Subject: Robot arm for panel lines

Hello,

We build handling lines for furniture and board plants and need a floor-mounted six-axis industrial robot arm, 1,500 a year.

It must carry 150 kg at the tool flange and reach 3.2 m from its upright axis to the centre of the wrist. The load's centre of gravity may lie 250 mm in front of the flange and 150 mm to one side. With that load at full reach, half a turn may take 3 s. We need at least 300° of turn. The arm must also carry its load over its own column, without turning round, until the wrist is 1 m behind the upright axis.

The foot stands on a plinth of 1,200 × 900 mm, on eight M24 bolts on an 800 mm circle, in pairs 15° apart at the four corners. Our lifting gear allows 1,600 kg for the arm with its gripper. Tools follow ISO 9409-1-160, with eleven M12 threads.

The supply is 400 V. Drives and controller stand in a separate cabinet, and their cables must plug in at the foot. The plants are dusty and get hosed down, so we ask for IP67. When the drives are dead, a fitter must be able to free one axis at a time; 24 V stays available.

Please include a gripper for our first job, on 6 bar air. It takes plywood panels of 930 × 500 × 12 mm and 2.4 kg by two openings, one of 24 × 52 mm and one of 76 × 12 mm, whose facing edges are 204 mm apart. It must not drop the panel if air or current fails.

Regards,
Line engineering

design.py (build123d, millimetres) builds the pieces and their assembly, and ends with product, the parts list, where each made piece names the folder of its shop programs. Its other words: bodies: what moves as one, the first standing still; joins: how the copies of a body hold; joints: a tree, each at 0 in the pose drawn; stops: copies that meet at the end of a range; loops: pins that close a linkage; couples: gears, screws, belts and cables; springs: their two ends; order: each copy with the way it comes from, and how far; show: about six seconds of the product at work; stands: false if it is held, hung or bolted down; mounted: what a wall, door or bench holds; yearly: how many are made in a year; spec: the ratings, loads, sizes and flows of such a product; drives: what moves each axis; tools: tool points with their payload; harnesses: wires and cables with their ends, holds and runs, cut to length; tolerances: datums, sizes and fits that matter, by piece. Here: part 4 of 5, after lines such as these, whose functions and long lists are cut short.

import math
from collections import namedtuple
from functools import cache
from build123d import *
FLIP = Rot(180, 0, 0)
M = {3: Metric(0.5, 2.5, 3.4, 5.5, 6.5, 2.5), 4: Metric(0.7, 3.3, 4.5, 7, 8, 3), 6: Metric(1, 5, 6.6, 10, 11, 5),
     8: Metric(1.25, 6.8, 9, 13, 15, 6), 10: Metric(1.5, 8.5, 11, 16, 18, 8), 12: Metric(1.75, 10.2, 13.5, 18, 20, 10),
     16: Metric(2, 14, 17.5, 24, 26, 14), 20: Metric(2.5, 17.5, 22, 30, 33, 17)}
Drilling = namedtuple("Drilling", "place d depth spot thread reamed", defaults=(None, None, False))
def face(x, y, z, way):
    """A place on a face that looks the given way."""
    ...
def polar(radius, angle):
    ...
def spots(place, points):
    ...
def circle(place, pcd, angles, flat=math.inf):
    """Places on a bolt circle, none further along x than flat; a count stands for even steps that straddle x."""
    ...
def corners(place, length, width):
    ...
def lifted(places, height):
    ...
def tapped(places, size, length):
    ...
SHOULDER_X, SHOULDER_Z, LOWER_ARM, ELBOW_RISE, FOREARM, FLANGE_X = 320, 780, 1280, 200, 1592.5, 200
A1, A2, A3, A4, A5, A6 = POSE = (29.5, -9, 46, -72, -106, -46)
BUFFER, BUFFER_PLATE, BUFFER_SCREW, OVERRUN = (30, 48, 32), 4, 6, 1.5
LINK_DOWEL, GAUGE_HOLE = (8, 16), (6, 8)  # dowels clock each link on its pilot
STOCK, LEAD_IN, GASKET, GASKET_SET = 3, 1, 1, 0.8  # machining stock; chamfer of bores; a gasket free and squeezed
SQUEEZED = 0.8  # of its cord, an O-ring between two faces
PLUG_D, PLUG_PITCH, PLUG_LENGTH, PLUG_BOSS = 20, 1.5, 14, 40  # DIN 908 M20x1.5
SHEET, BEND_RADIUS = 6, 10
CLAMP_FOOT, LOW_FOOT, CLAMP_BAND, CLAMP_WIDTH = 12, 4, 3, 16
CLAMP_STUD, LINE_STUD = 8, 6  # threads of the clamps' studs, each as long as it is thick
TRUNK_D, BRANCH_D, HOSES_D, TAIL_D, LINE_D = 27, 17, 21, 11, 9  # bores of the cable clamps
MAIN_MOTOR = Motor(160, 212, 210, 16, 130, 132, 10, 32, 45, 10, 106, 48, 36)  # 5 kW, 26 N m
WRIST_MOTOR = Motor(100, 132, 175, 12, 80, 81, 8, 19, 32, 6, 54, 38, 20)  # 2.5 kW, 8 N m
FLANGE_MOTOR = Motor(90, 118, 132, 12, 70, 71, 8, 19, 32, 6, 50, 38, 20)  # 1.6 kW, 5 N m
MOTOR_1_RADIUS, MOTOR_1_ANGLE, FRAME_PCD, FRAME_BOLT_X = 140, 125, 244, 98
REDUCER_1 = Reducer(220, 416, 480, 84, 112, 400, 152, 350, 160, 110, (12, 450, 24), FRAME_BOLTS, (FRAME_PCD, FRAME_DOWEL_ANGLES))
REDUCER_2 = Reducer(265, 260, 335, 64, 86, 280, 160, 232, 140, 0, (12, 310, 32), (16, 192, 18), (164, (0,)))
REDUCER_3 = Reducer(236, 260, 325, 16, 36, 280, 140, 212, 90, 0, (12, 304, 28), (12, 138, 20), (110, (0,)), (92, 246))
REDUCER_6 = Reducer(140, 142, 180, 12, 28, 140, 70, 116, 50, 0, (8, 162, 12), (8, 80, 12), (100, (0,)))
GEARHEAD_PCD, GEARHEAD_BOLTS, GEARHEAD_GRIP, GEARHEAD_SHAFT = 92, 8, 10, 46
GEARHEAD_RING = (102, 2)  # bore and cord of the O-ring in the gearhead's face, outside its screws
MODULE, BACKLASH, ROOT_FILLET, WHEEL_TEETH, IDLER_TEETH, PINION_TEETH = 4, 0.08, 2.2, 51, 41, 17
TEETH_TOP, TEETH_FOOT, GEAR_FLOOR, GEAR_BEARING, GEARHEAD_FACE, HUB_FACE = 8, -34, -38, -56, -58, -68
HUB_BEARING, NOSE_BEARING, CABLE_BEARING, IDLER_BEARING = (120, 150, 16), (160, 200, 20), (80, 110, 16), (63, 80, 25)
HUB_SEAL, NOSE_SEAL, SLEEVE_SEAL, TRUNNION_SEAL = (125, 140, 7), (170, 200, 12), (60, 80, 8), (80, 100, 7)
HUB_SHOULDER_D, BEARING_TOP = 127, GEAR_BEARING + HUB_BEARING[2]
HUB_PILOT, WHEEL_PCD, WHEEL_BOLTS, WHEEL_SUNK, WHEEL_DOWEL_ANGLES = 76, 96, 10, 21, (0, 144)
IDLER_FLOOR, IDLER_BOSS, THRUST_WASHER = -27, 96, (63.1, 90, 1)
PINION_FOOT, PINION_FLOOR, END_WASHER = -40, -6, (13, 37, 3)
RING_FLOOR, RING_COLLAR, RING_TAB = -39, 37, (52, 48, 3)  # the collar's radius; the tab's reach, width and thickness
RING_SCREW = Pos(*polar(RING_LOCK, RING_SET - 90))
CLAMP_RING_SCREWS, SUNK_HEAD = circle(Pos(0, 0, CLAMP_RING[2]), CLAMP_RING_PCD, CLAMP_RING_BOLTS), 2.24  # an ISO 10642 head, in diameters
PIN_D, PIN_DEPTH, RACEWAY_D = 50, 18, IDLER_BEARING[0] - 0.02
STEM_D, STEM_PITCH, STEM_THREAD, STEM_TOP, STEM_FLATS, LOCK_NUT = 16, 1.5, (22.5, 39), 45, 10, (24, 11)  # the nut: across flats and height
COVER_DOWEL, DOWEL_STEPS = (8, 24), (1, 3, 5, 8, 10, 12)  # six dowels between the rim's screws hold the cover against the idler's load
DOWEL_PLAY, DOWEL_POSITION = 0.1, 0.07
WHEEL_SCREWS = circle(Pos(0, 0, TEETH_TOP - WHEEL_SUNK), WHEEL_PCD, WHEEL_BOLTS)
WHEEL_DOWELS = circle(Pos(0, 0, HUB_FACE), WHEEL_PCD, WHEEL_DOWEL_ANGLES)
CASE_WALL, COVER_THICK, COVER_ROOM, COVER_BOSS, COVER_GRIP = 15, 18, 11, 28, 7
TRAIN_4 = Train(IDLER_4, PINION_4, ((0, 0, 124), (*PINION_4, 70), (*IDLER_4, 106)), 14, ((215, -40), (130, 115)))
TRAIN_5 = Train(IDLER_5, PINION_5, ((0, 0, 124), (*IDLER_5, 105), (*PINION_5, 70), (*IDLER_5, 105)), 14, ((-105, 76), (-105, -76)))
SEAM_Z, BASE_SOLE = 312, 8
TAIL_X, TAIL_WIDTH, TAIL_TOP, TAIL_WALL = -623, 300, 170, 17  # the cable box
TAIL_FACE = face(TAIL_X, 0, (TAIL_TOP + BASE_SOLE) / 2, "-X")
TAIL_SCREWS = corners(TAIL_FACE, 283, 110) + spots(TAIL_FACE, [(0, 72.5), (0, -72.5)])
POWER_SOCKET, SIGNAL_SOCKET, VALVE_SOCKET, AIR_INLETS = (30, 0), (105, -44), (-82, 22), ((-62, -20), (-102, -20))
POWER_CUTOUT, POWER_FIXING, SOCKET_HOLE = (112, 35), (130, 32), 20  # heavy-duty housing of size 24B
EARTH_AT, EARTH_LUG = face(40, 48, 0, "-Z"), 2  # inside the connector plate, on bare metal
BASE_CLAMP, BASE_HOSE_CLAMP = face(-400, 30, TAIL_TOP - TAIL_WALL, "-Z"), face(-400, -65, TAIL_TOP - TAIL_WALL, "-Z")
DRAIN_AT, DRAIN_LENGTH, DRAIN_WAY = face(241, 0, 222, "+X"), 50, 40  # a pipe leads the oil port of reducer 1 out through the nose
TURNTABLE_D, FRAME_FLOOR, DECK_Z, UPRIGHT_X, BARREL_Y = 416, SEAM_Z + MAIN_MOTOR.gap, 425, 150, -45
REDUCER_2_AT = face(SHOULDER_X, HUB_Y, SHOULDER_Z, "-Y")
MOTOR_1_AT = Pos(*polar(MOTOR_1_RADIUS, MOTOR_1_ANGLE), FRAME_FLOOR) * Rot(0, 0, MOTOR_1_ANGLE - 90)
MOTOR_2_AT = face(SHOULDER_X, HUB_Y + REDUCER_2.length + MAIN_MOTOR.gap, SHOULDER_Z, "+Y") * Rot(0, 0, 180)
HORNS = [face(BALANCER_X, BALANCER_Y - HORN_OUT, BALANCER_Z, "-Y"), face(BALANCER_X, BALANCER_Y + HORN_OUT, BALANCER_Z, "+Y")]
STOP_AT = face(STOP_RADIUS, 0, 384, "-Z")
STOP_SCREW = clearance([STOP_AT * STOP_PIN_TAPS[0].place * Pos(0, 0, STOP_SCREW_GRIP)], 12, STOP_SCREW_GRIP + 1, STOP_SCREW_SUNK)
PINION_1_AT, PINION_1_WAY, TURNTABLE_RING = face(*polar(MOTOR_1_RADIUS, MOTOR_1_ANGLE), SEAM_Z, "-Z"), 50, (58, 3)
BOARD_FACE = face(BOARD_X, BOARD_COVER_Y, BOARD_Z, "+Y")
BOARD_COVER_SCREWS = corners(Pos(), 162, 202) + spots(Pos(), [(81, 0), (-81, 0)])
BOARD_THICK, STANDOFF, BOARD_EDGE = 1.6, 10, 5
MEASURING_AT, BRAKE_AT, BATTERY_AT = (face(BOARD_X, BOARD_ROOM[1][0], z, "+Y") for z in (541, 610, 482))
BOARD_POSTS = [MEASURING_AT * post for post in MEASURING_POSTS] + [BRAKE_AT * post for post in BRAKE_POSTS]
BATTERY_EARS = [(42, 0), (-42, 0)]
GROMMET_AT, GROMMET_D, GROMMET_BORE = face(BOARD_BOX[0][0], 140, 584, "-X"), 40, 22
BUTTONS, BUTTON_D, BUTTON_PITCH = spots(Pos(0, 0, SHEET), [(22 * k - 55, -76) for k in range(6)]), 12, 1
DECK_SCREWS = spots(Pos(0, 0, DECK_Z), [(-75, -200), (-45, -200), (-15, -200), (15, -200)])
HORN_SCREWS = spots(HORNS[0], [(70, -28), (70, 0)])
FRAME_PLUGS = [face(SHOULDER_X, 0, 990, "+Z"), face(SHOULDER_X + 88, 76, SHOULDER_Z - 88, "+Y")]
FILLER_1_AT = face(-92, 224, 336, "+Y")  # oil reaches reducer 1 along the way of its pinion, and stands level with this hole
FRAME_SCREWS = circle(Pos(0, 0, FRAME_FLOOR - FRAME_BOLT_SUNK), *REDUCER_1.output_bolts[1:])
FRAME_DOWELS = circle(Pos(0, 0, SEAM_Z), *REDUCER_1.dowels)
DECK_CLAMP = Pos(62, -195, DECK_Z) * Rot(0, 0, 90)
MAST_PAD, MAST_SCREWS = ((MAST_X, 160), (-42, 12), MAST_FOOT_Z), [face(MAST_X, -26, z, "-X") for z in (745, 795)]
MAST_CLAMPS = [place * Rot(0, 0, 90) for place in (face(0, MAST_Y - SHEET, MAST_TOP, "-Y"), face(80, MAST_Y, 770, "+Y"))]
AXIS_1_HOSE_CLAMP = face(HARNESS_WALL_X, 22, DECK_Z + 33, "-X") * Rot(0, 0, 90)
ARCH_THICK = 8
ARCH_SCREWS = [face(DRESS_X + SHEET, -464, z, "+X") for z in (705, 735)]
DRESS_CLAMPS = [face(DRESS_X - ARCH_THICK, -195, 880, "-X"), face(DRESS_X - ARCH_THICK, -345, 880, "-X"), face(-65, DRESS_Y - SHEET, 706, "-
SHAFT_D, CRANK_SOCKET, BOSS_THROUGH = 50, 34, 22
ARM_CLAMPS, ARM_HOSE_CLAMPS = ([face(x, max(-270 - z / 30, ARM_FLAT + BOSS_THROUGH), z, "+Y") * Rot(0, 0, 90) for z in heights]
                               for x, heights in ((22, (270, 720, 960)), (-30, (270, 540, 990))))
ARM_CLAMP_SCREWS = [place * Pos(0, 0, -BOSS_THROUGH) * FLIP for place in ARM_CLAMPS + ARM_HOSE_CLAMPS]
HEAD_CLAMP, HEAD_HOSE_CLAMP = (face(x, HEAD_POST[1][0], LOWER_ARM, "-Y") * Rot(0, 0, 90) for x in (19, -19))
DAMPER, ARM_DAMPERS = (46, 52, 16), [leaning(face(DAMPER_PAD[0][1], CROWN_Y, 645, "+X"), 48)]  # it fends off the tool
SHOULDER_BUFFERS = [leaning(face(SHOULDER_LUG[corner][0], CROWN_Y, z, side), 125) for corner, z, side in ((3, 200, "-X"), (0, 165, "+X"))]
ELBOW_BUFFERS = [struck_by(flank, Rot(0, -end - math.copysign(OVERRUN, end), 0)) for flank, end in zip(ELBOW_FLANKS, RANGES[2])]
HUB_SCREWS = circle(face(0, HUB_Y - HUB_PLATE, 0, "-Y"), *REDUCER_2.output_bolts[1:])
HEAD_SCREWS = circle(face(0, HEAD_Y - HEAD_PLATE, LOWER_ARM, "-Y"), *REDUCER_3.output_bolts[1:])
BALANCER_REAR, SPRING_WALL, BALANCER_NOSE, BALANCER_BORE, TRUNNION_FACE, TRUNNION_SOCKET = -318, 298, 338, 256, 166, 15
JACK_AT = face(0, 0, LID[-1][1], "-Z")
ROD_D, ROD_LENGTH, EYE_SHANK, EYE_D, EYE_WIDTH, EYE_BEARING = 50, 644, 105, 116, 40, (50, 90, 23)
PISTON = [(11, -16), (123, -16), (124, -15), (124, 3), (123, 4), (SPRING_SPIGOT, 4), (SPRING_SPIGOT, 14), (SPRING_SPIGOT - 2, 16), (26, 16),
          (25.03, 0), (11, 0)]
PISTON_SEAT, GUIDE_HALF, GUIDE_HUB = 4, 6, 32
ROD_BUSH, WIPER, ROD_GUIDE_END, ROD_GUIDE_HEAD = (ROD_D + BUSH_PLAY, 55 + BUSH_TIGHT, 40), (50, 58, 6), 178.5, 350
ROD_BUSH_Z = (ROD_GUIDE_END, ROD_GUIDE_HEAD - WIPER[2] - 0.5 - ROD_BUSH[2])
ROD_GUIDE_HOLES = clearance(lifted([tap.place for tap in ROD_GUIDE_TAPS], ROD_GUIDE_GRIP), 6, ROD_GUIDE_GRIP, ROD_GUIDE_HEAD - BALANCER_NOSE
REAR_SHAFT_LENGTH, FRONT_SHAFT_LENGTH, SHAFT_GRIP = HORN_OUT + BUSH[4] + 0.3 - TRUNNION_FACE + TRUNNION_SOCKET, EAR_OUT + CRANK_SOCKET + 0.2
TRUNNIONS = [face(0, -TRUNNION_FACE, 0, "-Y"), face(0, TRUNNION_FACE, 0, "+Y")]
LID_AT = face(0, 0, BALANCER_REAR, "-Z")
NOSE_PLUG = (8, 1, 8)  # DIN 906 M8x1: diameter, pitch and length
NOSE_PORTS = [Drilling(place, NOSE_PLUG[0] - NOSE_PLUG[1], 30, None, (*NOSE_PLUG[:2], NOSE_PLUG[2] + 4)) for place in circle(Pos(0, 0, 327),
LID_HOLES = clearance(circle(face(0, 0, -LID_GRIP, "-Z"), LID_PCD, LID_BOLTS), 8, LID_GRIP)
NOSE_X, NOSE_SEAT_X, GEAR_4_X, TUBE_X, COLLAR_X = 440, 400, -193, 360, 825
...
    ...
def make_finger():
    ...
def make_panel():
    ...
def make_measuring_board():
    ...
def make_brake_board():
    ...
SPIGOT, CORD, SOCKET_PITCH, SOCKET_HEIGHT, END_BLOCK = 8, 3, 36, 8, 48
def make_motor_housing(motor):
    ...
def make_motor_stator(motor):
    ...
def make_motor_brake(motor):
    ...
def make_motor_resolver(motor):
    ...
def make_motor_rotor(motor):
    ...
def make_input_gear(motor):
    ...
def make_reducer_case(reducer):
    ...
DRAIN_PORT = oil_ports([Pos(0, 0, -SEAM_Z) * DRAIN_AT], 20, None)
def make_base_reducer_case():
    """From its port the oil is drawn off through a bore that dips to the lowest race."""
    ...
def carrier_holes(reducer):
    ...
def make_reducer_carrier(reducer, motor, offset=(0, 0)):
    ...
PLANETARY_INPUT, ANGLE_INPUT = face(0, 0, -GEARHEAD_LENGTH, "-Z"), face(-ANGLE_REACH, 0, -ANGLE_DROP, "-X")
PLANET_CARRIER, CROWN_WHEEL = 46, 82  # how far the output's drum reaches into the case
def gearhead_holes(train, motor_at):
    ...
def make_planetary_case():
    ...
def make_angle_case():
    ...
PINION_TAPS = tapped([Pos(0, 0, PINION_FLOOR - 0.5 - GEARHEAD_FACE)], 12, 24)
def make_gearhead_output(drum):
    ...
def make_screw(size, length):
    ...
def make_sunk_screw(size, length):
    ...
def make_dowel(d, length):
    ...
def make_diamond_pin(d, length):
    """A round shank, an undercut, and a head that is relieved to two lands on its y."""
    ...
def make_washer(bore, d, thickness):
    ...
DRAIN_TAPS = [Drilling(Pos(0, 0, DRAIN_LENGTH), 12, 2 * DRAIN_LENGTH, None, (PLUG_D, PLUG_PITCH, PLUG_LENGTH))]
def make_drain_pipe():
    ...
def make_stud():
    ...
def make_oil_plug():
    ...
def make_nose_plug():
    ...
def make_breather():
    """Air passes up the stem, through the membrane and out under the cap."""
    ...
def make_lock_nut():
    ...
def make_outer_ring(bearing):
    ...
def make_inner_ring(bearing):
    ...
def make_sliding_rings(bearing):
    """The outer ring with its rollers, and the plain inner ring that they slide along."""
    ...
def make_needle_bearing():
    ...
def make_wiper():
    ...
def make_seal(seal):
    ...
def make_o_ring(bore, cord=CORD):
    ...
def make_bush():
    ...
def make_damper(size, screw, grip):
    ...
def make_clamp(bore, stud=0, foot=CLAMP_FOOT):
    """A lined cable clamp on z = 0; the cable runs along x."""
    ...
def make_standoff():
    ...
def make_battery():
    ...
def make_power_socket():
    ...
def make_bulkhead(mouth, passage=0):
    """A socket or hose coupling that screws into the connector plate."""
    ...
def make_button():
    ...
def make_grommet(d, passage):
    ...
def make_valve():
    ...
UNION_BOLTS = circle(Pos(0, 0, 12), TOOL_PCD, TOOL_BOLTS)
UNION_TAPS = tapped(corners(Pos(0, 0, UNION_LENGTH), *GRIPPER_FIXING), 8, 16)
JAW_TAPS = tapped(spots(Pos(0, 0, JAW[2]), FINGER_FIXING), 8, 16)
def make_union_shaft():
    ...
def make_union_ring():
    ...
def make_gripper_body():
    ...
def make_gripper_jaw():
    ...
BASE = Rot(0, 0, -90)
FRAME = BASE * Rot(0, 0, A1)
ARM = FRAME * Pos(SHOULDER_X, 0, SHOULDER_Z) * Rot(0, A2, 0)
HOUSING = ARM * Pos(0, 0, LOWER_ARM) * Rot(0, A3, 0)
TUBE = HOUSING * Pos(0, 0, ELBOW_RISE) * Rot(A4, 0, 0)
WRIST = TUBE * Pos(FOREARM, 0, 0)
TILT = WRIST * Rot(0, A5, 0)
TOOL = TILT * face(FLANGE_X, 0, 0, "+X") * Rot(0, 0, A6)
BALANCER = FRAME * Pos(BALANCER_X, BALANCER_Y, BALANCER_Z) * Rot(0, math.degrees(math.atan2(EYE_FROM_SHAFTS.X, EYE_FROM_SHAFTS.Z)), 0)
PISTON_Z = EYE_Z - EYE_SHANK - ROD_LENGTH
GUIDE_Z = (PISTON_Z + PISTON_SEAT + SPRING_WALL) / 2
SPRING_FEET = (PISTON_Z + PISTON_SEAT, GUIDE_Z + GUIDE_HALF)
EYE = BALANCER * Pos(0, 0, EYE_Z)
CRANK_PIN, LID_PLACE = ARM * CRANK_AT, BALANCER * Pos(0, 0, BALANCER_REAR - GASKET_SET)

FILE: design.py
REAR_SHAFTS = [BALANCER * place for place in lifted(TRUNNIONS, -TRUNNION_SOCKET)]
FRONT_SHAFT_AT = CRANK_PIN * Pos(0, 0, -CRANK_SOCKET)
BUSHES = [*(FRAME * horn for horn in HORNS), BALANCER * Pos(0, 0, GUIDE_Z + GUIDE_HUB)]
ROD_BUSHES = [BALANCER * Pos(0, 0, z) for z in ROD_BUSH_Z]

R1, R2, R3, R6 = FRAME * Pos(0, 0, SEAM_Z), FRAME * REDUCER_2_AT, HOUSING * REDUCER_3_AT, TILT * REDUCER_6_AT
CASE_1 = BASE * Pos(0, 0, SEAM_Z)
G4, G5 = HOUSING * GEARS_4, WRIST * GEARS_5
WHEELS, IDLERS, PINIONS, GEARHEADS = [], [], [], []
for case_at, layout, wheel_angle in ((G4, TRAIN_4, -A4), (G5, TRAIN_5, A5)):
    idler_angle = meshed(wheel_angle, WHEEL_TEETH, (0, 0), IDLER_TEETH, layout.idler)
    WHEELS.append(case_at * Rot(0, 0, wheel_angle))
    IDLERS.append(case_at * Pos(*layout.idler) * Rot(0, 0, idler_angle))
    PINIONS.append(case_at * Pos(*layout.pinion) * Rot(0, 0, meshed(idler_angle, IDLER_TEETH, layout.idler, PINION_TEETH, layout.pinion)))
    GEARHEADS.append(case_at * Pos(*layout.pinion, GEARHEAD_FACE))
M1, M2, M3 = MAIN_MOTORS = [FRAME * MOTOR_1_AT, FRAME * MOTOR_2_AT, HOUSING * MOTOR_3_AT]
M4, M5 = WRIST_MOTORS = [GEARHEADS[0] * PLANETARY_INPUT, GEARHEADS[1] * ANGLE_INPUT]
M6 = TILT * MOTOR_6_AT * Rot(0, 0, 90)
COVER_4, COVER_5, WRIST_COVER, NECK_LID, BOARD_LID = lifted([G4, G5, WRIST * WRIST_COVER_AT, WRIST * NECK_COVER_AT, FRAME * BOARD_FACE], GASKET_SET)
IDLER_PINS, SETTING_RINGS = ([G4 * at(TRAIN_4), G5 * at(TRAIN_5)] for at in (pin_at, ring_at))
PIN_NUTS, GLAND = lifted(IDLER_PINS, GASKET_SET + COVER_BOSS - 2), TUBE * face(BULKHEAD[1], 0, 0, "+X")
C2, C3, C6 = R2 * Rot(0, 0, -A2), R3 * Rot(0, 0, A3), R6 * Rot(0, 0, A6)
NOSE, TAIL, CAP_PLACE, CABLE_HUB = HOUSING * NOSE_AT, BASE * TAIL_FACE, TILT * CAP_AT * Pos(0, 0, GASKET_SET), TILT * CABLE_SIDE
JAWS = [TOOL * Pos(GRIPPER_X, 0, JAW_TOP - JAW[2]) * Rot(0, 0, angle) * Pos(JAW_X, 0) for angle in (0, 180)]
UNION = TILT * face(FLANGE_X, 0, 0, "+X")


def on(link, places):
    return [link * place for place in places]


def behind(places, grip):
    """Where the screws bear that hold these clamps from the other side of a wall."""
    return [place * Pos(0, 0, -grip) * FLIP for place in places]


def case_bolts(place, reducer):
    return circle(place * Pos(0, 0, -reducer.flange_top), *reducer.case_bolts[1:])


def motor_screws(places, motor):
    return [screw for place in places for screw in corners(place * Pos(0, 0, motor.flange), motor.holes, motor.holes)]


TRUNK_CLAMPS = [BASE * BASE_CLAMP, FRAME * MAST_CLAMPS[0], *on(ARM, ARM_CLAMPS), HOUSING * ELBOW_CLAMP, FRAME * MAST_CLAMPS[1]]
TRUNK_STUD_CLAMPS, HOSE_STUD_CLAMPS = [FRAME * DECK_CLAMP, HOUSING * HOUSING_CLAMP, ARM * HEAD_CLAMP], [HOUSING * HOUSING_HOSE_CLAMP, ARM * HEAD_HOSE_CLAMP]
HOSE_CLAMPS = [BASE * BASE_HOSE_CLAMP, *on(FRAME, [AXIS_1_HOSE_CLAMP] + DRESS_CLAMPS), *on(ARM, ARM_HOSE_CLAMPS), HOUSING * ELBOW_HOSE_CLAMP]
LINE_CLAMPS = [COVER_4 * REAR_LINE_CLAMP, TUBE * TUBE_CLAMP, WRIST * WRIST_LINE_CLAMP, *on(COVER_5, CHEEK_LINE_CLAMPS)]
WRIST_CLAMPS, LOW_CLAMPS = [WRIST * LOOP_CLAMP, TILT * TILT_CLAMP], [CABLE_HUB * DRUM_CLAMP]
OIL_PLUGS = [*on(FRAME, FRAME_PLUGS), *on(HOUSING, HOUSING_PLUGS), *spots(COVER_4 * Pos(0, 0, COVER_BOSS - 2), TRAIN_4.plugs),
             *spots(COVER_5 * Pos(0, 0, COVER_BOSS - 2), TRAIN_5.plugs), *on(TILT, TILT_PLUGS), FRAME * FILLER_1_AT]
DRAIN_PLUG, BREATHER, NOSE_PLUGS = BASE * DRAIN_AT * Pos(0, 0, DRAIN_LENGTH), LID_PLACE * JACK_AT, lifted([BALANCER * port.place for port in NOSE_PORTS], -1.5)
DAMPERS = [*on(ARM, ARM_DAMPERS), WRIST * FORK_DAMPER]
BUFFERS = on(ARM, SHOULDER_BUFFERS) + on(HOUSING, ELBOW_BUFFERS)
# the piece that each dowel or diamond pin is pressed into, and its place
WHEEL_HUBS = list(zip(("Forearm shaft-1", "Tilt housing-1"), WHEELS))
DOWELS = [("Reducer 1 carrier-1", FRAME * FRAME_DOWELS[0]), *[("Forearm tube-1", place) for place in on(TUBE, TUBE_DOWELS)],
          *[(hub, wheel * WHEEL_DOWELS[0]) for hub, wheel in WHEEL_HUBS]]
DIAMOND_PINS = [("Reducer 1 carrier-1", FRAME * FRAME_DOWELS[1] * Rot(0, 0, MOTOR_1_ANGLE - 90)), ("Reducer 2 carrier-1", *circle(C2, *REDUCER_2.dowels)),
                ("Reducer 3 carrier-1", *circle(C3, *REDUCER_3.dowels)), ("Reducer 6 carrier-1", *circle(C6, *REDUCER_6.dowels)),
                *[(hub, wheel * WHEEL_DOWELS[1] * Rot(0, 0, sum(WHEEL_DOWEL_ANGLES) / 2 - 90)) for hub, wheel in WHEEL_HUBS]]
LINK_PINS = [(f"{name}-{k}", *pin) for name, pins in (("Link dowel", DOWELS), ("Diamond pin", DIAMOND_PINS)) for k, pin in enumerate(pins, 1)]
# name: thread, length and the places under the heads. Screws that carry an axis or the balancer are class 12.9, set with threadlocker;
# the faces between gear wheels, forearm shaft, forearm tube, wrist housing and tilt housing are closed with flange sealant
SCREWS = {
    "Base bolt": (12, 50, case_bolts(CASE_1, REDUCER_1)),
    "Frame bolt": (16, 55, on(FRAME, FRAME_SCREWS)),
    "Stop pin screw": (12, 110, [FRAME * STOP_SCREW[0].place]),
    "Shoulder case bolt": (12, 45, case_bolts(R2, REDUCER_2)),
    "Hub bolt": (16, 50, on(ARM, HUB_SCREWS)),
    "Frame motor screw": (10, 40, motor_screws([M1, M2], MAIN_MOTOR)),
    "Elbow motor screw": (10, 30, motor_screws([M3], MAIN_MOTOR)),
    "Elbow case bolt": (12, 40, case_bolts(R3, REDUCER_3)),
    "Head bolt": (12, 70, on(ARM, HEAD_SCREWS)),
    "Forearm screw": (10, 35, on(TUBE, SHAFT_SCREWS)),
    "Wheel screw": (10, 70, [wheel * screw for wheel in WHEELS for screw in WHEEL_SCREWS]),
    "Gearhead screw": (8, 25, gearhead_screws(G4, TRAIN_4) + gearhead_screws(G5, TRAIN_5)),
    "Pinion screw": (12, 25, lifted(PINIONS, PINION_FLOOR + END_WASHER[2])),
    "Setting ring screw": (6, 12, [place * RING_SCREW * Pos(0, 0, RING_TAB[2]) for place in SETTING_RINGS]),
    "Clamp ring screw": (6, 16, on(WRIST * CLAMP_RING_AT, CLAMP_RING_SCREWS)),
    "Rod guide screw": (6, 16, [BALANCER * hole.place for hole in ROD_GUIDE_HOLES]),
    "Neck cover screw": (6, 14, lifted(on(NECK_LID, NECK_COVER_SCREWS), NECK_SHEET)),
    "Buffer screw": (BUFFER_SCREW, 16, lifted(BUFFERS, BUFFER_PLATE)),
    "Wrist motor screw": (8, 30, motor_screws(WRIST_MOTORS, WRIST_MOTOR)),
    "Flange motor screw": (8, 25, motor_screws([M6], FLANGE_MOTOR)),
    "Gear cover screw": (6, 20, [cover * screw for cover, train in ((COVER_4, TRAIN_4), (COVER_5, TRAIN_5))
                                 for screw in lifted(rim_screws(train.rounds, train.screws), COVER_GRIP)]),
    "Wrist cover screw": (6, 25, [WRIST_COVER * hole.place for hole in WRIST_COVER_HOLES[:WRIST_COVER_BOLTS]]),
    "Motor cap screw": (6, 25, [CAP_PLACE * hole.place for hole in CAP_HOLES]),
    "Collar bolt": (12, 50, on(TUBE, COLLAR_SCREWS)),
    "Trunnion screw": (6, 30, on(CABLE_HUB, TRUNNION_SCREWS)),
    "Flange case bolt": (8, 30, case_bolts(R6, REDUCER_6)),

    "Disc screw": (8, 25, on(TOOL, DISC_SCREWS)),
    "Lid screw": (8, 25, [LID_PLACE * hole.place for hole in LID_HOLES]),
    "Balancer shaft screw": (16, 70, lifted(REAR_SHAFTS + [FRONT_SHAFT_AT], SHAFT_GRIP)),
    "Piston screw": (20, 50, [BALANCER * face(0, 0, PISTON_Z + PISTON[0][1], "-Z")]),
    "Plate screw": (6, 16, lifted(on(BASE, TAIL_SCREWS) + on(BOARD_LID, BOARD_COVER_SCREWS), SHEET)),
    "Frame bracket screw": (8, 16, lifted(on(FRAME, DECK_SCREWS + HORN_SCREWS + MAST_SCREWS), SHEET)),
    "Housing bracket screw": (8, 14, lifted(on(HOUSING, ELBOW_SCREWS + spots(VALVE_PLATE_AT, VALVE_PLATE_SCREWS)), SHEET)),
    "Damper screw": (8, 16, lifted(DAMPERS, 7)),
    "Arch screw": (6, 14, on(FRAME, ARCH_SCREWS)),
    "Stay screw": (6, 14, lifted(on(TILT, STAY_SCREWS), SHEET)),
    "Base clamp screw": (8, 25, behind([TRUNK_CLAMPS[0], HOSE_CLAMPS[0]], TAIL_WALL)),
    "Bracket clamp screw": (8, 14, behind([TRUNK_CLAMPS[1], HOSE_CLAMPS[1], HOSE_CLAMPS[4], TRUNK_CLAMPS[5], HOSE_CLAMPS[-1], TRUNK_CLAMPS[6]], SHEET)),
    "Arch clamp screw": (8, 16, behind(HOSE_CLAMPS[2:4], ARCH_THICK)),
    "Wall clamp screw": (8, 30, on(ARM, ARM_CLAMP_SCREWS)),
    "Valve screw": (4, 40, spots(HOUSING * VALVE_AT * Pos(0, 0, VALVE[2]), VALVE_FIXING)),
    "Socket screw": (4, 10, lifted(on(TAIL, POWER_SCREWS), 4)),
    "Earth screw": (6, 8, lifted([TAIL * EARTH_AT], EARTH_LUG)),
    "Battery screw": (4, 10, spots(FRAME * BATTERY_AT * Pos(0, 0, 3), BATTERY_EARS)),
    "Board screw": (3, 6, lifted(on(FRAME, BOARD_POSTS), STANDOFF + BOARD_THICK)),
    "Tool bolt": (12, 30, on(TOOL, UNION_BOLTS)),
    "Gripper screw": (8, 60, corners(TOOL * Pos(0, 0, UNION_LENGTH + GRIPPER[2]), *GRIPPER_FIXING)),
    "Finger screw": (8, 25, [jaw * Pos(0, 0, JAW[2]) * hole.place for jaw in JAWS for hole in FINGER_HOLES]),
}


def screws(name, kind=make_screw):
    size, length, places = SCREWS[name]
    return each(places, kind(size, length))


def each(places, piece):
    return [place * piece for place in places]


def o_rings(places, z, seat):
    return each(lifted(places, z), make_o_ring(seat - 5))


def face_rings(places, size):
    return each(lifted(places, -SQUEEZED * size[1] / 2), make_o_ring(*size))


if __name__ == "__main__":
    assembly = Compound(children=[
        BASE * make_base(),  # Base-1
        FRAME * make_frame(),  # Frame-1
        ARM * make_lower_arm(),  # Lower arm-1
        HOUSING * make_arm_housing(),  # Arm housing-1
        TUBE * make_forearm_tube(),  # Forearm tube-1
        TUBE * make_forearm_shaft(),  # Forearm shaft-1
        WRIST * make_wrist_housing(),  # Wrist housing-1
        TILT * make_tilt_housing(),  # Tilt housing-1
        TOOL * make_turning_disc(),  # Turning disc-1
        COVER_4 * make_housing_cover(),  # Housing cover-1
        COVER_5 * make_cheek_cover(),  # Cheek cover-1
        WRIST_COVER * make_wrist_cover(),  # Wrist cover-1
        CAP_PLACE * make_motor_cap(),  # Motor cap-1
        BOARD_LID * make_board_cover(),  # Board cover-1
        NECK_LID * make_neck_cover(),  # Neck cover-1
        WRIST * NECK_COVER_AT * make_neck_gasket(),  # Neck gasket-1
        G4 * make_housing_gasket(),  # Housing gasket-1
        G5 * make_cheek_gasket(),  # Cheek gasket-1
        WRIST * WRIST_COVER_AT * make_wrist_gasket(),  # Wrist gasket-1
        TILT * CAP_AT * make_cap_gasket(),  # Cap gasket-1
        FRAME * BOARD_FACE * make_board_gasket(),  # Board gasket-1
        BALANCER * LID_AT * make_lid_gasket(),  # Lid gasket-1
        FRAME * STOP_AT * make_stop_pin(),  # Stop pin-1
        FRAME * Pos(0, 0, FRAME_FLOOR) * make_guard_tube(),  # Guard tube-1
        *each(WHEELS, make_gear_wheel()),  # Gear wheel
        *each(lifted(WHEELS, BEARING_TOP), make_preload_ring()),  # Preload ring
        *each(IDLERS, make_idler_gear()),  # Idler gear
        *each(PINIONS, make_pinion()),  # Pinion
        *each(IDLER_PINS, make_idler_pin()),  # Idler pin
        *each(SETTING_RINGS, make_setting_ring()),  # Setting ring
        WRIST * CLAMP_RING_AT * make_clamp_ring(),  # Clamp ring-1
        TILT * DRIVE_SIDE * make_seal_sleeve(),  # Seal sleeve-1
        G4 * make_cable_sleeve(),  # Cable sleeve-1
        CABLE_HUB * make_cable_trunnion(),  # Cable trunnion-1
        BALANCER * make_balancer_housing(),  # Balancer housing-1
        LID_PLACE * make_balancer_lid(),  # Balancer lid-1
        BALANCER * make_rod_guide(),  # Rod guide-1
        BALANCER * Pos(0, 0, PISTON_Z) * make_balancer_rod(),  # Balancer rod-1
        BALANCER * Pos(0, 0, PISTON_Z) * make_piston(),  # Piston-1
        BALANCER * Pos(0, 0, GUIDE_Z) * make_spring_guide(),  # Spring guide-1
        *each([BALANCER * Pos(0, 0, z) for z in SPRING_FEET], make_outer_spring()),  # Outer spring
        *each([BALANCER * Pos(0, 0, z) for z in SPRING_FEET], make_middle_spring()),  # Middle spring
        *each([BALANCER * Pos(0, 0, z) for z in SPRING_FEET], make_inner_spring()),  # Inner spring
        EYE * make_balancer_eye(),  # Balancer eye-1
        *each(REAR_SHAFTS, make_rear_shaft()),  # Rear shaft
        FRONT_SHAFT_AT * make_front_shaft(),  # Front shaft-1
        *each(lifted([CRANK_PIN, CRANK_PIN * FLIP], EYE_BEARING[2] / 2), make_eye_spacer()),  # Eye spacer
        TAIL * make_connector_plate(),  # Connector plate-1
        FRAME * make_harness_bracket(),  # Harness bracket-1
        FRAME * make_axis_bracket(),  # Axis bracket-1
        FRAME * make_hose_bracket(),  # Hose bracket-1
        FRAME * make_hose_arch(),  # Hose arch-1
        HOUSING * make_elbow_bracket(),  # Elbow bracket-1
        HOUSING * make_valve_plate(),  # Valve plate-1
        TILT * make_torque_stay(),  # Torque stay-1
        FRAME * MEASURING_AT * Pos(0, 0, STANDOFF) * make_measuring_board(),  # Measuring board-1
        FRAME * BRAKE_AT * Pos(0, 0, STANDOFF) * make_brake_board(),  # Brake board-1
        *each(lifted(JAWS, JAW[2]), make_finger()),  # Finger
        TOOL * Pos(*PANEL_AT, PANEL_Z) * make_panel(),  # Panel-1
        *each(MAIN_MOTORS, make_motor_housing(MAIN_MOTOR)),  # Main motor housing
        *each(MAIN_MOTORS, make_motor_stator(MAIN_MOTOR)),  # Main motor stator
        *each(MAIN_MOTORS, make_motor_rotor(MAIN_MOTOR)),  # Main motor rotor
        *each(MAIN_MOTORS, make_motor_brake(MAIN_MOTOR)),  # Main motor brake
        *each(MAIN_MOTORS, make_motor_resolver(MAIN_MOTOR)),  # Main motor resolver
        *o_rings(MAIN_MOTORS, -SPIGOT / 2, MAIN_MOTOR.spigot),  # Main motor O-ring
        *each(WRIST_MOTORS, make_motor_housing(WRIST_MOTOR)),  # Wrist motor housing
        *each(WRIST_MOTORS, make_motor_stator(WRIST_MOTOR)),  # Wrist motor stator
        *each(WRIST_MOTORS, make_motor_rotor(WRIST_MOTOR)),  # Wrist motor rotor
        *each(WRIST_MOTORS, make_motor_brake(WRIST_MOTOR)),  # Wrist motor brake
        *each(WRIST_MOTORS, make_motor_resolver(WRIST_MOTOR)),  # Wrist motor resolver
        *o_rings(WRIST_MOTORS, -SPIGOT / 2, WRIST_MOTOR.spigot),  # Wrist motor O-ring
        *each([M6], make_motor_housing(FLANGE_MOTOR)),  # Flange motor housing
        *each([M6], make_motor_stator(FLANGE_MOTOR)),  # Flange motor stator
        *each([M6], make_motor_rotor(FLANGE_MOTOR)),  # Flange motor rotor
        *each([M6], make_motor_brake(FLANGE_MOTOR)),  # Flange motor brake
        *each([M6], make_motor_resolver(FLANGE_MOTOR)),  # Flange motor resolver
        *o_rings([M6], -SPIGOT / 2, FLANGE_MOTOR.spigot),  # Flange motor O-ring
        CASE_1 * make_base_reducer_case(),  # Reducer 1 case-1
        R1 * make_reducer_carrier(REDUCER_1, MAIN_MOTOR, polar(MOTOR_1_RADIUS, MOTOR_1_ANGLE)),  # Reducer 1 carrier-1
        M1 * make_input_gear(MAIN_MOTOR),  # Reducer 1 input gear-1
        *o_rings([CASE_1], -REDUCER_1.flange_foot - SPIGOT, REDUCER_1.body),  # Reducer 1 O-ring
        R2 * make_reducer_case(REDUCER_2),  # Reducer 2 case-1
        C2 * make_reducer_carrier(REDUCER_2, MAIN_MOTOR),  # Reducer 2 carrier-1
        M2 * make_input_gear(MAIN_MOTOR),  # Reducer 2 input gear-1
        *o_rings([R2], -REDUCER_2.flange_foot - SPIGOT, REDUCER_2.body),  # Reducer 2 O-ring
        R3 * make_reducer_case(REDUCER_3),  # Reducer 3 case-1
        C3 * make_reducer_carrier(REDUCER_3, MAIN_MOTOR),  # Reducer 3 carrier-1
        M3 * make_input_gear(MAIN_MOTOR),  # Reducer 3 input gear-1
        *o_rings([R3], -REDUCER_3.flange_foot - SPIGOT, REDUCER_3.body),  # Reducer 3 O-ring
        R6 * make_reducer_case(REDUCER_6),  # Reducer 6 case-1
        C6 * make_reducer_carrier(REDUCER_6, FLANGE_MOTOR),  # Reducer 6 carrier-1
        M6 * make_input_gear(FLANGE_MOTOR),  # Reducer 6 input gear-1
        *o_rings([R6], -REDUCER_6.flange_foot - SPIGOT, REDUCER_6.body),  # Reducer 6 O-ring
        GEARHEADS[0] * make_planetary_case(),  # Reducer 4 case-1
        PINIONS[0] * Pos(0, 0, GEARHEAD_FACE) * make_gearhead_output(PLANET_CARRIER),  # Reducer 4 carrier-1
        M4 * make_input_gear(WRIST_MOTOR),  # Reducer 4 input gear-1
        GEARHEADS[1] * make_angle_case(),  # Reducer 5 case-1
        PINIONS[1] * Pos(0, 0, GEARHEAD_FACE) * make_gearhead_output(CROWN_WHEEL),  # Reducer 5 carrier-1
        M5 * make_input_gear(WRIST_MOTOR),  # Reducer 5 input gear-1
        *face_rings(GEARHEADS, GEARHEAD_RING),  # Gearhead O-ring
        *face_rings([FRAME * PINION_1_AT], TURNTABLE_RING),  # Turntable O-ring
        *face_rings(on(TOOL * face(0, 0, UNION_LENGTH, "-Z"), AIR_PORTS), PORT_RING),  # Port O-ring
        *each(lifted(on(G4, rim_dowels(TRAIN_4)) + on(G5, rim_dowels(TRAIN_5)), -COVER_DOWEL[1] / 2), make_dowel(*COVER_DOWEL)),  # Cover dowel
        *each(lifted([place for _, place in DOWELS], -LINK_DOWEL[1] / 2), make_dowel(*LINK_DOWEL)),  # Link dowel
        *each(lifted([place for _, place in DIAMOND_PINS], -LINK_DOWEL[1] / 2), make_diamond_pin(*LINK_DOWEL)),  # Diamond pin
        G4 * Pos(0, 0, GEAR_BEARING) * make_outer_ring(HUB_BEARING),  # Hub bearing outer ring-1
        G5 * Pos(0, 0, GEAR_BEARING) * make_outer_ring(HUB_BEARING),  # Tilt bearing outer ring-1
        NOSE * Pos(0, 0, NOSE_SEAT_X - NOSE_X) * make_outer_ring(NOSE_BEARING),  # Nose bearing outer ring-1
        WRIST * face(0, CABLE_BEARING_Y, 0, "-Y") * make_sliding_rings(CABLE_BEARING)[0],  # Cable side bearing outer ring-1
        CRANK_PIN * Pos(0, 0, -EYE_BEARING[2] / 2) * make_outer_ring(EYE_BEARING),  # Eye bearing outer ring-1
        G4 * Pos(0, 0, GEAR_BEARING) * make_inner_ring(HUB_BEARING),  # Hub bearing inner ring-1
        G5 * Pos(0, 0, GEAR_BEARING) * make_inner_ring(HUB_BEARING),  # Tilt bearing inner ring-1
        NOSE * Pos(0, 0, NOSE_SEAT_X - NOSE_X) * make_inner_ring(NOSE_BEARING),  # Nose bearing inner ring-1
        WRIST * face(0, CABLE_BEARING_Y, 0, "-Y") * make_sliding_rings(CABLE_BEARING)[1],  # Cable side bearing inner ring-1
        CRANK_PIN * Pos(0, 0, -EYE_BEARING[2] / 2) * make_inner_ring(EYE_BEARING),  # Eye bearing inner ring-1
        *each(lifted(IDLERS, IDLER_FLOOR + 1.4), make_needle_bearing()),  # Needle bearing
        *each([idler * Pos(0, 0, z) for idler in IDLERS for z in (IDLER_FLOOR, GASKET_SET - THRUST_WASHER[2])], make_washer(*THRUST_WASHER)),  # Thrust washer
        *each(lifted(PINIONS, PINION_FLOOR), make_washer(*END_WASHER)),  # End washer
        *each(PIN_NUTS, make_lock_nut()),  # Lock nut
        NOSE * Pos(0, 0, -2) * FLIP * make_seal(NOSE_SEAL),  # Nose seal-1
        COVER_4 * Pos(0, 0, SLEEVE_SEAL_Z) * UNDERSIDE * make_seal(SLEEVE_SEAL),  # Sleeve seal-1
        WRIST * face(0, CHEEK_BOSS, 0, "+Y") * make_seal(HUB_SEAL),  # Hub seal-1
        WRIST * face(0, -CHEEK_BOSS, 0, "-Y") * make_seal(TRUNNION_SEAL),  # Trunnion seal-1
        *each(BUSHES, make_bush()),  # Bush
        *each(ROD_BUSHES, make_washer(*ROD_BUSH)),  # Rod bush
        ROD_BUSHES[1] * Pos(0, 0, ROD_BUSH[2]) * make_wiper(),  # Rod wiper-1
        BASE * DRAIN_AT * make_drain_pipe(),  # Drain pipe-1
        EYE * Pos(0, 0, 26 - EYE_SHANK) * make_stud(),  # Rod stud-1
        DRAIN_PLUG * make_oil_plug(),  # Access plug-1
        BREATHER * make_breather(),  # Breather-1
        *each(NOSE_PLUGS, make_nose_plug()),  # Nose plug
        *each(OIL_PLUGS, make_oil_plug()),  # Oil plug
        DAMPERS[0] * make_damper(DAMPER, 8, 7),  # Damper-1
        DAMPERS[1] * make_damper(DAMPER, 8, 7),  # Fork damper-1
        *each(BUFFERS, make_damper(BUFFER, BUFFER_SCREW, BUFFER_PLATE)),  # Stop buffer
        *each(TRUNK_CLAMPS, make_clamp(TRUNK_D)),  # Harness clamp
        *each(TRUNK_STUD_CLAMPS, make_clamp(TRUNK_D, CLAMP_STUD)),  # Harness stud clamp
        *each(HOSE_CLAMPS, make_clamp(HOSES_D)),  # Hose clamp
        *each(HOSE_STUD_CLAMPS, make_clamp(HOSES_D, CLAMP_STUD)),  # Hose stud clamp
        COVER_4 * REAR_CLAMP * make_clamp(BRANCH_D, CLAMP_STUD),  # Rear clamp-1
        *each(WRIST_CLAMPS, make_clamp(TAIL_D, LINE_STUD)),  # Wrist clamp
        *each(LOW_CLAMPS, make_clamp(TAIL_D, LINE_STUD, LOW_FOOT)),  # Low clamp
        *each(LINE_CLAMPS, make_clamp(LINE_D, LINE_STUD)),  # Line clamp
        *each(on(FRAME, BOARD_POSTS), make_standoff()),  # Standoff
        *each(on(BOARD_LID, BUTTONS), make_button()),  # Brake button
        FRAME * GROMMET_AT * make_grommet(GROMMET_D, GROMMET_BORE),  # Grommet-1
        GLAND * make_grommet(GLAND_D, BRANCH_D),  # Wrist gland-1
        FRAME * BATTERY_AT * make_battery(),  # Battery-1
        TAIL * Pos(*POWER_SOCKET, SHEET) * make_power_socket(),  # Power socket-1
        *each(spots(TAIL * Pos(0, 0, SHEET), [SIGNAL_SOCKET, VALVE_SOCKET]), make_bulkhead(12)),  # Signal socket
        *each(spots(TAIL * Pos(0, 0, SHEET), AIR_INLETS), make_bulkhead(10, 7)),  # Air coupling
        HOUSING * VALVE_AT * make_valve(),  # Valve-1
        TOOL * TOOL_DOWEL * Pos(0, 0, -TOOL_PIN[1] / 2) * make_diamond_pin(*TOOL_PIN),  # Tool dowel-1
        TOOL * make_union_shaft(),  # Rotary union shaft-1
        UNION * make_union_ring(),  # Rotary union ring-1
        TOOL * Pos(0, 0, UNION_LENGTH) * make_gripper_body(),  # Gripper body-1
        *each(JAWS, make_gripper_jaw()),  # Gripper jaw
        *screws("Base bolt"),  # Base bolt
        *screws("Frame bolt"),  # Frame bolt
        *screws("Stop pin screw"),  # Stop pin screw
        *screws("Shoulder case bolt"),  # Shoulder case bolt
        *screws("Hub bolt"),  # Hub bolt
        *screws("Frame motor screw"),  # Frame motor screw
        *screws("Elbow motor screw"),  # Elbow motor screw
        *screws("Elbow case bolt"),  # Elbow case bolt
        *screws("Head bolt"),  # Head bolt
        *screws("Forearm screw"),  # Forearm screw
        *screws("Wheel screw"),  # Wheel screw
        *screws("Gearhead screw"),  # Gearhead screw
        *screws("Pinion screw"),  # Pinion screw
        *screws("Setting ring screw"),  # Setting ring screw
        *screws("Clamp ring screw", make_sunk_screw),  # Clamp ring screw
        *screws("Rod guide screw"),  # Rod guide screw
        *screws("Neck cover screw"),  # Neck cover screw
        *screws("Buffer screw"),  # Buffer screw
        *screws("Wrist motor screw"),  # Wrist motor screw
        *screws("Flange motor screw"),  # Flange motor screw
        *screws("Gear cover screw"),  # Gear cover screw
        *screws("Wrist cover screw"),  # Wrist cover screw
        *screws("Motor cap screw"),  # Motor cap screw
        *screws("Collar bolt"),  # Collar bolt
        *screws("Trunnion screw"),  # Trunnion screw
        *screws("Flange case bolt"),  # Flange case bolt
        *screws("Disc screw"),  # Disc screw
        *screws("Lid screw"),  # Lid screw
        *screws("Balancer shaft screw"),  # Balancer shaft screw
        *screws("Piston screw"),  # Piston screw
        *screws("Plate screw"),  # Plate screw
        *screws("Frame bracket screw"),  # Frame bracket screw
        *screws("Housing bracket screw"),  # Housing bracket screw
        *screws("Damper screw"),  # Damper screw
        *screws("Arch screw"),  # Arch screw
        *screws("Stay screw"),  # Stay screw
        *screws("Base clamp screw"),  # Base clamp screw
        *screws("Bracket clamp screw"),  # Bracket clamp screw
        *screws("Arch clamp screw"),  # Arch clamp screw
        *screws("Wall clamp screw"),  # Wall clamp screw
        *screws("Valve screw"),  # Valve screw
        *screws("Socket screw"),  # Socket screw
        *screws("Earth screw"),  # Earth screw
        *screws("Battery screw"),  # Battery screw
        *screws("Board screw"),  # Board screw
        *screws("Tool bolt"),  # Tool bolt
        *screws("Gripper screw"),  # Gripper screw
        *screws("Finger screw"),  # Finger screw
    ])


# ---------------------------------------------------------------- the list of pieces
WHITE, IRON, STEEL, GEAR_STEEL, SHEET_STEEL = "#e9e8e4 paint", "ductile iron", "alloy steel 42CrMo4", "case-hardening steel 16MnCr5", "mild steel S235"
BRACKET_STEEL, CAST_ALUMINIUM = "structural steel S355", "aluminium A356"
MOTOR_PARTS = {"housing": (CAST_ALUMINIUM, WHITE, 0.58), "stator": ("copper", "copper", 0.14), "rotor": ("steel C45", "bright steel", 0.19),
               "brake": ("steel C45", "blackened steel", 0.07), "resolver": ("steel C45", "brass", 0.02)}


def point(place, *local):
    return [round(value, 3) for value in (place * Pos(*local)).position] if local else [round(value, 3) for value in place.position]


def way(place, *local):
    return [round(value, 6) for value in (place * Pos(*(local or (0, 0, 1)))).position - place.position]


def copies(name, *numbers):
    return [f"{name}-{number}" for number in numbers]


def made(material, finish, *names):
    return {name: {"folder": name.lower().replace(" ", "_"), "material": material, "finish": finish} for name in names}


def bought(name, material, finish, grams, threads=()):
    return {"bought": name, "material": material, "finish": finish, "grams": grams, **({"threads": list(threads)} if threads else {})}


def female(holes):
    return [{"male": False, "d": hole.thread[0], "pitch": hole.thread[1], "from": point(hole.place), "to": point(hole.place, 0, 0, -hole.thread[2])} for hole in holes]


def male(d, pitch, length):
    return [{"male": True, "d": d, "pitch": pitch, "from": [0, 0, 0], "to": [0, 0, -length]}]


def motor_pieces(size, name, grams, **shares):
    return {f"{size} motor {part}": bought(name, material, finish, round(grams * shares.get(part, share))) for part, (material, finish, share) in MOTOR_PARTS.items()}


def reducer_pieces(axis, name, grams, case_threads=(), carrier_threads=()):
    return {f"Reducer {axis} case": bought(name, IRON, WHITE, grams[0], female(case_threads)),
            f"Reducer {axis} carrier": bought(name, STEEL, "bright steel", grams[1], female(carrier_threads)),
            f"Reducer {axis} input gear": bought(name, GEAR_STEEL, "bright steel", grams[2])}


def bearing_pieces(piece, name, grams):
    return {f"{piece} bearing {part} ring": bought(name, "bearing steel 100Cr6", "ground steel", grams / 2) for part in ("outer", "inner")}

def clamp_piece(bore, stud=0, kind="hinged", foot=CLAMP_FOOT):
    threads = male(stud, M[stud].pitch, stud) if stud else female(tapped([UNDERSIDE], CLAMP_STUD, CLAMP_FOOT - 2))
    return bought(f"{kind} cable clamp {bore} mm, lined, with M{stud or CLAMP_STUD} {'stud' if stud else 'nut'}", SHEET_STEEL, "zinc steel", 8 + foot + bore, threads)


PIECES = {
    **made(IRON, WHITE, "Base", "Frame", "Lower arm", "Arm housing", "Forearm tube", "Tilt housing", "Balancer housing", "Balancer lid", "Balancer eye"),
    **made(IRON, "blackened steel", "Forearm shaft", "Piston", "Spring guide"),
    **made(CAST_ALUMINIUM, WHITE, "Wrist housing", "Housing cover", "Cheek cover", "Wrist cover", "Motor cap"),
    **made("rubber NBR", "black rubber", "Housing gasket", "Cheek gasket", "Wrist gasket", "Cap gasket", "Board gasket", "Neck gasket", "Lid gasket"),
    **made(GEAR_STEEL, "ground steel", "Gear wheel", "Idler gear", "Pinion", "Idler pin"),
    **made(STEEL, "blackened steel", "Turning disc", "Cable trunnion", "Cable sleeve", "Rear shaft", "Front shaft", "Eye spacer", "Rod guide"),
    **made(STEEL, "bright steel", "Setting ring"),
    **made(STEEL, "ground steel", "Seal sleeve"),
    **made(STEEL, WHITE, "Stop pin"),
    **made("hardened shaft steel", "ground steel", "Balancer rod"),
    **made("spring steel", "blackened steel", "Outer spring", "Middle spring", "Inner spring"),
    **made("acetal (POM)", "black plastic", "Guard tube"),
    **made(SHEET_STEEL, WHITE, "Board cover", "Neck cover", "Connector plate"),
    **made(BRACKET_STEEL, WHITE, "Hose arch"),
    **made(BRACKET_STEEL, "ground steel", "Preload ring"),
    **made(BRACKET_STEEL, "blackened steel", "Clamp ring"),
    **made(BRACKET_STEEL, "zinc steel", "Harness bracket", "Axis bracket", "Elbow bracket", "Valve plate"),
    **made(BRACKET_STEEL, "#2e3036 paint", "Hose bracket", "Torque stay"),
    **made("FR4", "green plastic", "Measuring board", "Brake board"),
    **made("aluminium 6061-T6", "black paint", "Finger"),
    "Panel": {**bought("plywood furniture panel 930 x 500 x 12, the workpiece", "plywood", "pine", 2400), "prop": True},
    **motor_pieces("Main", "AC servo motor 400 V 5 kW, 26 N m to 1800 rpm, 4000 rpm at most, with 24 V brake, resolver and thermistor", 24000,
                   housing=0.27, stator=0.32, rotor=0.32),
    **motor_pieces("Wrist", "AC servo motor 400 V 2.5 kW, 8 N m to 3000 rpm, 5000 rpm at most, with 24 V brake, resolver and thermistor", 8000),
    **motor_pieces("Flange", "AC servo motor 400 V 1.6 kW, 5 N m to 3000 rpm, 5000 rpm at most, with 24 V brake, resolver and thermistor", 5000),
    **reducer_pieces(1, "hollow cycloidal reducer 220 to 1, 4900 N m, with main bearings and seals", (48000, 92000, 500), DRAIN_PORT, carrier_holes(REDUCER_1)),
    **reducer_pieces(2, "cycloidal reducer 265 to 1, 6000 N m, with main bearings and seal", (24000, 58500, 500), (), carrier_holes(REDUCER_2)),
    **reducer_pieces(3, "cycloidal reducer 236 to 1, 4900 N m, RV-500N class, with main bearings and seal", (21500, 40500, 500), (), carrier_holes(REDUCER_3)),
    **reducer_pieces(4, "planetary gearbox 55 to 1, 400 N m, 1000 N m peak, 2 arc minutes", (5400, 2200, 150), gearhead_holes(TRAIN_4, PLANETARY_INPUT), PINION_TAPS),
    **reducer_pieces(5, "right-angle hypoid gearbox 55 to 1, 400 N m, 1000 N m peak, 2 arc minutes", (6200, 3400, 150), gearhead_holes(TRAIN_5, ANGLE_INPUT), PINION_TAPS),
    **reducer_pieces(6, "cycloidal reducer 140 to 1, 600 N m, with main bearings and seal", (3000, 6200, 150), (), carrier_holes(REDUCER_6)),
    **bearing_pieces("Hub", "angular contact ball bearing 71824, 120 x 150 x 16", 530),
    **bearing_pieces("Nose", "angular contact ball bearing 71832, 160 x 200 x 20", 1230),
    **bearing_pieces("Tilt", "crossed roller bearing RB 12016, 120 x 150 x 16, split outer ring, preloaded, 43 kN static", 720),
    **bearing_pieces("Cable side", "cylindrical roller bearing NU 1916, 80 x 110 x 16, greased for life", 420),
    **bearing_pieces("Eye", "sealed spherical roller bearing 22210, 50 x 90 x 23", 600),
    "Needle bearing": bought("needle roller bearing RNA 4911, 63 x 80 x 25", "bearing steel 100Cr6", "ground steel", 260),
    "Thrust washer": bought("hardened thrust washer 63 x 90 x 1", "bearing steel 100Cr6", "ground steel", 24),
    "End washer": bought("large washer ISO 7093, 13 x 37 x 3, 300 HV", "steel C45", "blackened steel", 22),
    "Lock nut": bought("sealing lock nut M16x1.5 with polyamide ring, class 8", "steel C45", "zinc steel", 26,
                       female([Drilling(UNDERSIDE, STEM_D, LOCK_NUT[1], None, (STEM_D, STEM_PITCH, LOCK_NUT[1]))])),
    **{f"{name} seal": bought("rotary shaft seal {} x {} x {}, type A, nbr".format(*seal), "rubber", "black rubber", grams)
       for name, seal, grams in (("Nose", NOSE_SEAL, 120), ("Sleeve", SLEEVE_SEAL, 30), ("Hub", HUB_SEAL, 50), ("Trunnion", TRUNNION_SEAL, 35))},
    **{f"{name} O-ring": {"bought": f"ORING {seat - 5}x{CORD}"} for name, seat in (
        ("Main motor", MAIN_MOTOR.spigot), ("Wrist motor", WRIST_MOTOR.spigot), ("Flange motor", FLANGE_MOTOR.spigot), ("Reducer 1", REDUCER_1.body),
        ("Reducer 2", REDUCER_2.body), ("Reducer 3", REDUCER_3.body), ("Reducer 6", REDUCER_6.body))},
    **{f"{name} O-ring": {"bought": "ORING {}x{}".format(*size)} for name, size in (("Gearhead", GEARHEAD_RING), ("Turntable", TURNTABLE_RING), ("Port", PORT_RING))},
    "Cover dowel": {"bought": "ISO2338 {}x{}".format(*COVER_DOWEL)},
    "Link dowel": {"bought": "ISO2338 {}x{}".format(*LINK_DOWEL)},
    "Diamond pin": bought("diamond locating pin {} x {}, press-fit shank, hardened and ground".format(*LINK_DOWEL), "tool steel O1", "ground steel", 5),
    "Bush": bought("flanged composite plain bush 50 x 55 x 32", "phosphor bronze", "bronze", 115),
    "Rod bush": bought("composite plain bush 50 x 55 x 40", "phosphor bronze", "bronze", 125),
    "Rod wiper": bought("metal-cased rod wiper 50 x 58 x 6, nbr", "rubber", "black rubber", 12),
    "Drain pipe": bought("extension nipple M20x1.5, male and female, 50 long, with captive sealing ring", SHEET_STEEL, "blackened steel", 190,
                         male(PLUG_D, PLUG_PITCH, PLUG_LENGTH - 1.5) + female(DRAIN_TAPS)),
    "Rod stud": {"bought": "ROD M20x60"},
    "Tool dowel": bought("diamond locating pin {} x {}, press-fit shank, hardened and ground".format(*TOOL_PIN), "tool steel O1", "ground steel", 18),
    **{name: bought("screw plug DIN908 M20x1.5 with captive sealing ring", SHEET_STEEL, finish, 42, male(PLUG_D, PLUG_PITCH, PLUG_LENGTH - 1.5))
       for name, finish in (("Oil plug", "zinc steel"), ("Access plug", "blackened steel"))},
    "Nose plug": bought("taper screw plug DIN906 M8x1, coated with sealant", SHEET_STEEL, "blackened steel", 3, male(*NOSE_PLUG)),
    "Breather": bought("membrane breather M20x1.5, IP67, with captive sealing ring", "PA6", "black plastic", 8, male(PLUG_D, PLUG_PITCH, PLUG_LENGTH - 1.5)),
    **{name: bought("stop buffer 46 x 52 x 16 on a steel plate", "rubber NBR", finish, 70) for name, finish in (("Damper", "black rubber"), ("Fork damper", "#c9c6c0 plastic"))},
    "Stop buffer": bought("polyurethane stop buffer {} x {} x {}, 95 Shore A, on a steel plate".format(*BUFFER), "TPU", "#e4dfd0 plastic", 90),
    "Harness clamp": clamp_piece(TRUNK_D), "Harness stud clamp": clamp_piece(TRUNK_D, CLAMP_STUD),
    "Hose clamp": clamp_piece(HOSES_D), "Hose stud clamp": clamp_piece(HOSES_D, CLAMP_STUD),
    "Rear clamp": clamp_piece(BRANCH_D, CLAMP_STUD), "Wrist clamp": clamp_piece(TAIL_D, LINE_STUD), "Line clamp": clamp_piece(LINE_D, LINE_STUD),
    "Low clamp": clamp_piece(TAIL_D, LINE_STUD, "low", LOW_FOOT),
    "Standoff": bought("hexagon standoff M3 x 10, male and female", "brass C360", "brass", 2, male(3, M[3].pitch, 6) + female(tapped([Pos(0, 0, STANDOFF)], 3, 7))),
    "Battery": bought("primary lithium battery pack 7.2 V 2.6 Ah with fuse and leads", "ABS", "black plastic", 60),
    "Brake button": bought("sealed push button 12 mm, momentary, 24 V 2 A", "stainless steel 304", "black plastic", 6, male(BUTTON_D, BUTTON_PITCH, 10)),
    "Grommet": bought("split cable grommet 40 x 22, IP67, with a sealing lip for each cable", "rubber NBR", "black rubber", 18),
    "Wrist gland": bought("split cable gland 50 x 17, IP67, with a sealing lip for each cable", "rubber NBR", "black rubber", 35),
    "Power socket": bought("heavy-duty bulkhead socket size 24B, 46 pins, 500 V 16 A, IP67, potted at the back", "aluminium A380", "grey paint", 320),
    "Signal socket": bought("circular connector M12 A, 4 pins, panel, M20 thread, 4 A", "brass C360", "nickel", 35, male(SOCKET_HOLE, PLUG_PITCH, 12)),
    "Air coupling": bought("push-in bulkhead fitting for 10 mm hose, M20", "brass C360", "nickel", 40, male(SOCKET_HOLE, PLUG_PITCH, 12)),
    "Valve": bought("solenoid valve 5/2 with spring return, 24 V 2 W, with push-in fittings", "aluminium 6061-T6", "dark grey paint", 300),
    "Rotary union shaft": bought("two-way pneumatic rotary union, ISO 9409-1-160", "aluminium 6061-T6", "black paint", 3000, female(UNION_TAPS)),
    "Rotary union ring": bought("two-way pneumatic rotary union, ISO 9409-1-160", "aluminium 6061-T6", "black paint", 1300),
    "Gripper body": bought("pneumatic parallel gripper cylinder, 600 N at 6 bar, keeps 180 N of grip without air", "aluminium 6061-T6", "black paint", 2600),
    "Gripper jaw": bought("pneumatic parallel gripper cylinder, 600 N at 6 bar, keeps 180 N of grip without air", STEEL, "blackened steel", 600, female(JAW_TAPS)),
    **{name: {"bought": f"ISO{10642 if name == 'Clamp ring screw' else 4762} M{size}x{length}"} for name, (size, length, _) in SCREWS.items()},
}
for name in ("Base bolt", "Shoulder case bolt", "Hub bolt", "Elbow case bolt", "Head bolt", "Collar bolt", "Wall clamp screw", "Damper screw"):
    PIECES[name]["finish"] = "zinc steel"


# ---------------------------------------------------------------- what is held closer than usual
def dowel_pattern(at, train, inward, pin_seat):
    """The dowel holes of a gear case or its cover, from the joint face, the seat of the idler's pin and the last of them."""
    holes = [point(at * dowel, 0, 0, inward * COVER_DOWEL[1] / 4) for dowel in rim_dowels(train)]
    joint_face = belted(train.rounds, CASE_WALL / 2).outer_wire().position_at(6 / train.screws)
    return {"datums": [point(at, *joint_face), point(at * pin_at(train), 0, 0, pin_seat + inward * PIN_DEPTH / 2), holes[-1]],
            "features": [{"at": hole, "size": "H7", "position": DOWEL_POSITION} for hole in holes]}


TOLERANCES = {"Arm housing": dowel_pattern(GEARS_4, TRAIN_4, -1, IDLER_FLOOR), "Housing cover": dowel_pattern(Pos(), TRAIN_4, 1, 0),
              "Wrist housing": dowel_pattern(GEARS_5, TRAIN_5, -1, IDLER_FLOOR), "Cheek cover": dowel_pattern(Pos(), TRAIN_5, 1, 0)}

# ---------------------------------------------------------------- order of assembly; each step also gives its copies to their bodies
BODIES = {"base": []}


def put(members, place, travel, *local):
    """One step: members maps bodies to copies, which come in along the z of place or a direction in its frame."""
    for body, names in members.items():
        BODIES.setdefault(body, []).extend(names)
    return {"put": [name for names in members.values() for name in names], "from": way(place, *local), "travel": travel}


def fit(body, name, place, travel=60, *local):
    return put({body: [name]}, place, travel, *local)


def drive_in(body, name, first=1, last=None, travel=None):
    _, length, places = SCREWS[name]
    return put({body: copies(name, *range(first, (last or len(places)) + 1))}, places[first - 1], travel or length + 2)


def aside(name, steps, place, travel, *local):
    return [{"group": name, "steps": steps}, {"put": [f"@{name}"], "from": way(place, *local), "travel": travel}]


def fit_reducer(axis, case_body, carrier_body, place, travel, *local):
    return put({case_body: [f"Reducer {axis} case-1"], carrier_body: [f"Reducer {axis} carrier-1"]}, place, travel, *local)


def fit_motor(axis, body, size, number, place, travel=110):
    fixed = [f"{size} motor {part}-{number}" for part in MOTOR_PARTS if part != "rotor"]
    steps = [put({body: fixed, f"rotor {axis}": [f"{size} motor rotor-{number}"]}, place, 60), fit(body, f"{size} motor O-ring-{number}", place, 60, *DOWN),
             fit(f"rotor {axis}", f"Reducer {axis} input gear-1", place, 60, *DOWN)]
    return aside(f"motor {axis}", steps, place, travel)


def fit_dowels(body, host):
    return [fit(body, pin, place, 20) for pin, piece, place in LINK_PINS if piece == host]


def sealed_reducer(axis, case_body, carrier_body, place):
    return aside(f"reducer {axis}", [fit_reducer(axis, case_body, carrier_body, place, 60), fit(case_body, f"Reducer {axis} O-ring-1", place, 180, *DOWN),
                                     *fit_dowels(carrier_body, f"Reducer {axis} carrier-1")], place, 220)


def fit_bearing(name, number, outer_body, inner_body, place, travel=70):
    return put({outer_body: [f"{name} bearing outer ring-{number}"], inner_body: [f"{name} bearing inner ring-{number}"]}, place, travel)


def fit_gears(axis, case_body, wheel_body, place, driven):
    k, dowels = axis - 3, len(DOWEL_STEPS)
    return [fit(wheel_body, f"Preload ring-{k}", place), *fit_dowels(wheel_body, driven),
            fit(wheel_body, f"Gear wheel-{k}", place, 90), drive_in(wheel_body, "Wheel screw", (k - 1) * WHEEL_BOLTS + 1, k * WHEEL_BOLTS),
            fit(case_body, f"Setting ring-{k}", place),
            *aside(f"gearhead {axis}", [fit_reducer(axis, case_body, f"pinion {axis}", place, 60), fit(case_body, f"Gearhead O-ring-{k}", place, 70)], place, 300, *DOWN),
            put({case_body: copies("Cover dowel", *range((k - 1) * dowels + 1, k * dowels + 1))}, place, 20),
            drive_in(case_body, "Gearhead screw", (k - 1) * GEARHEAD_BOLTS + 1, k * GEARHEAD_BOLTS),
            fit(f"pinion {axis}", f"Pinion-{k}", place), fit(f"pinion {axis}", f"End washer-{k}", place), drive_in(f"pinion {axis}", "Pinion screw", k, k),
            fit(case_body, f"Idler pin-{k}", place, 70), fit(case_body, f"Thrust washer-{2 * k - 1}", place),
            *aside(f"idler {axis}", [fit(f"idler {axis}", f"Idler gear-{k}", place), fit(f"idler {axis}", f"Needle bearing-{k}", place)], place, 60),
            fit(case_body, f"Thrust washer-{2 * k}", place), drive_in(case_body, "Setting ring screw", k, k)]


def fit_each(body, name, places, numbers, travel=20):
    return [fit(body, f"{name}-{number}", places[number - 1], travel) for number in numbers]


def fit_buffers(body, *numbers):
    return [step for k in numbers for step in (*fit_each(body, "Stop buffer", BUFFERS, [k]), drive_in(body, "Buffer screw", k, k))]


def reach_in(name, place):
    """A clamp is shut on its loom on the bench, and is drawn with it in at the open hub and up the hollow arm; its screw goes in from outside."""
    _, y, z = place.position
    BODIES["lower arm"].append(name)
    return {"put": [name], "path": [way(ARM, *leg) for leg in ((0, -250 - y, 0), (0, 0, 100 - z), (0, -200, 0))]}


DOWN, FORWARD, BACKWARD = (0, 0, -1), (1, 0, 0), (-1, 0, 0)
ORDER = [
    fit("base", "Base-1", BASE), *sealed_reducer(1, "base", "frame", CASE_1), drive_in("base", "Base bolt"),
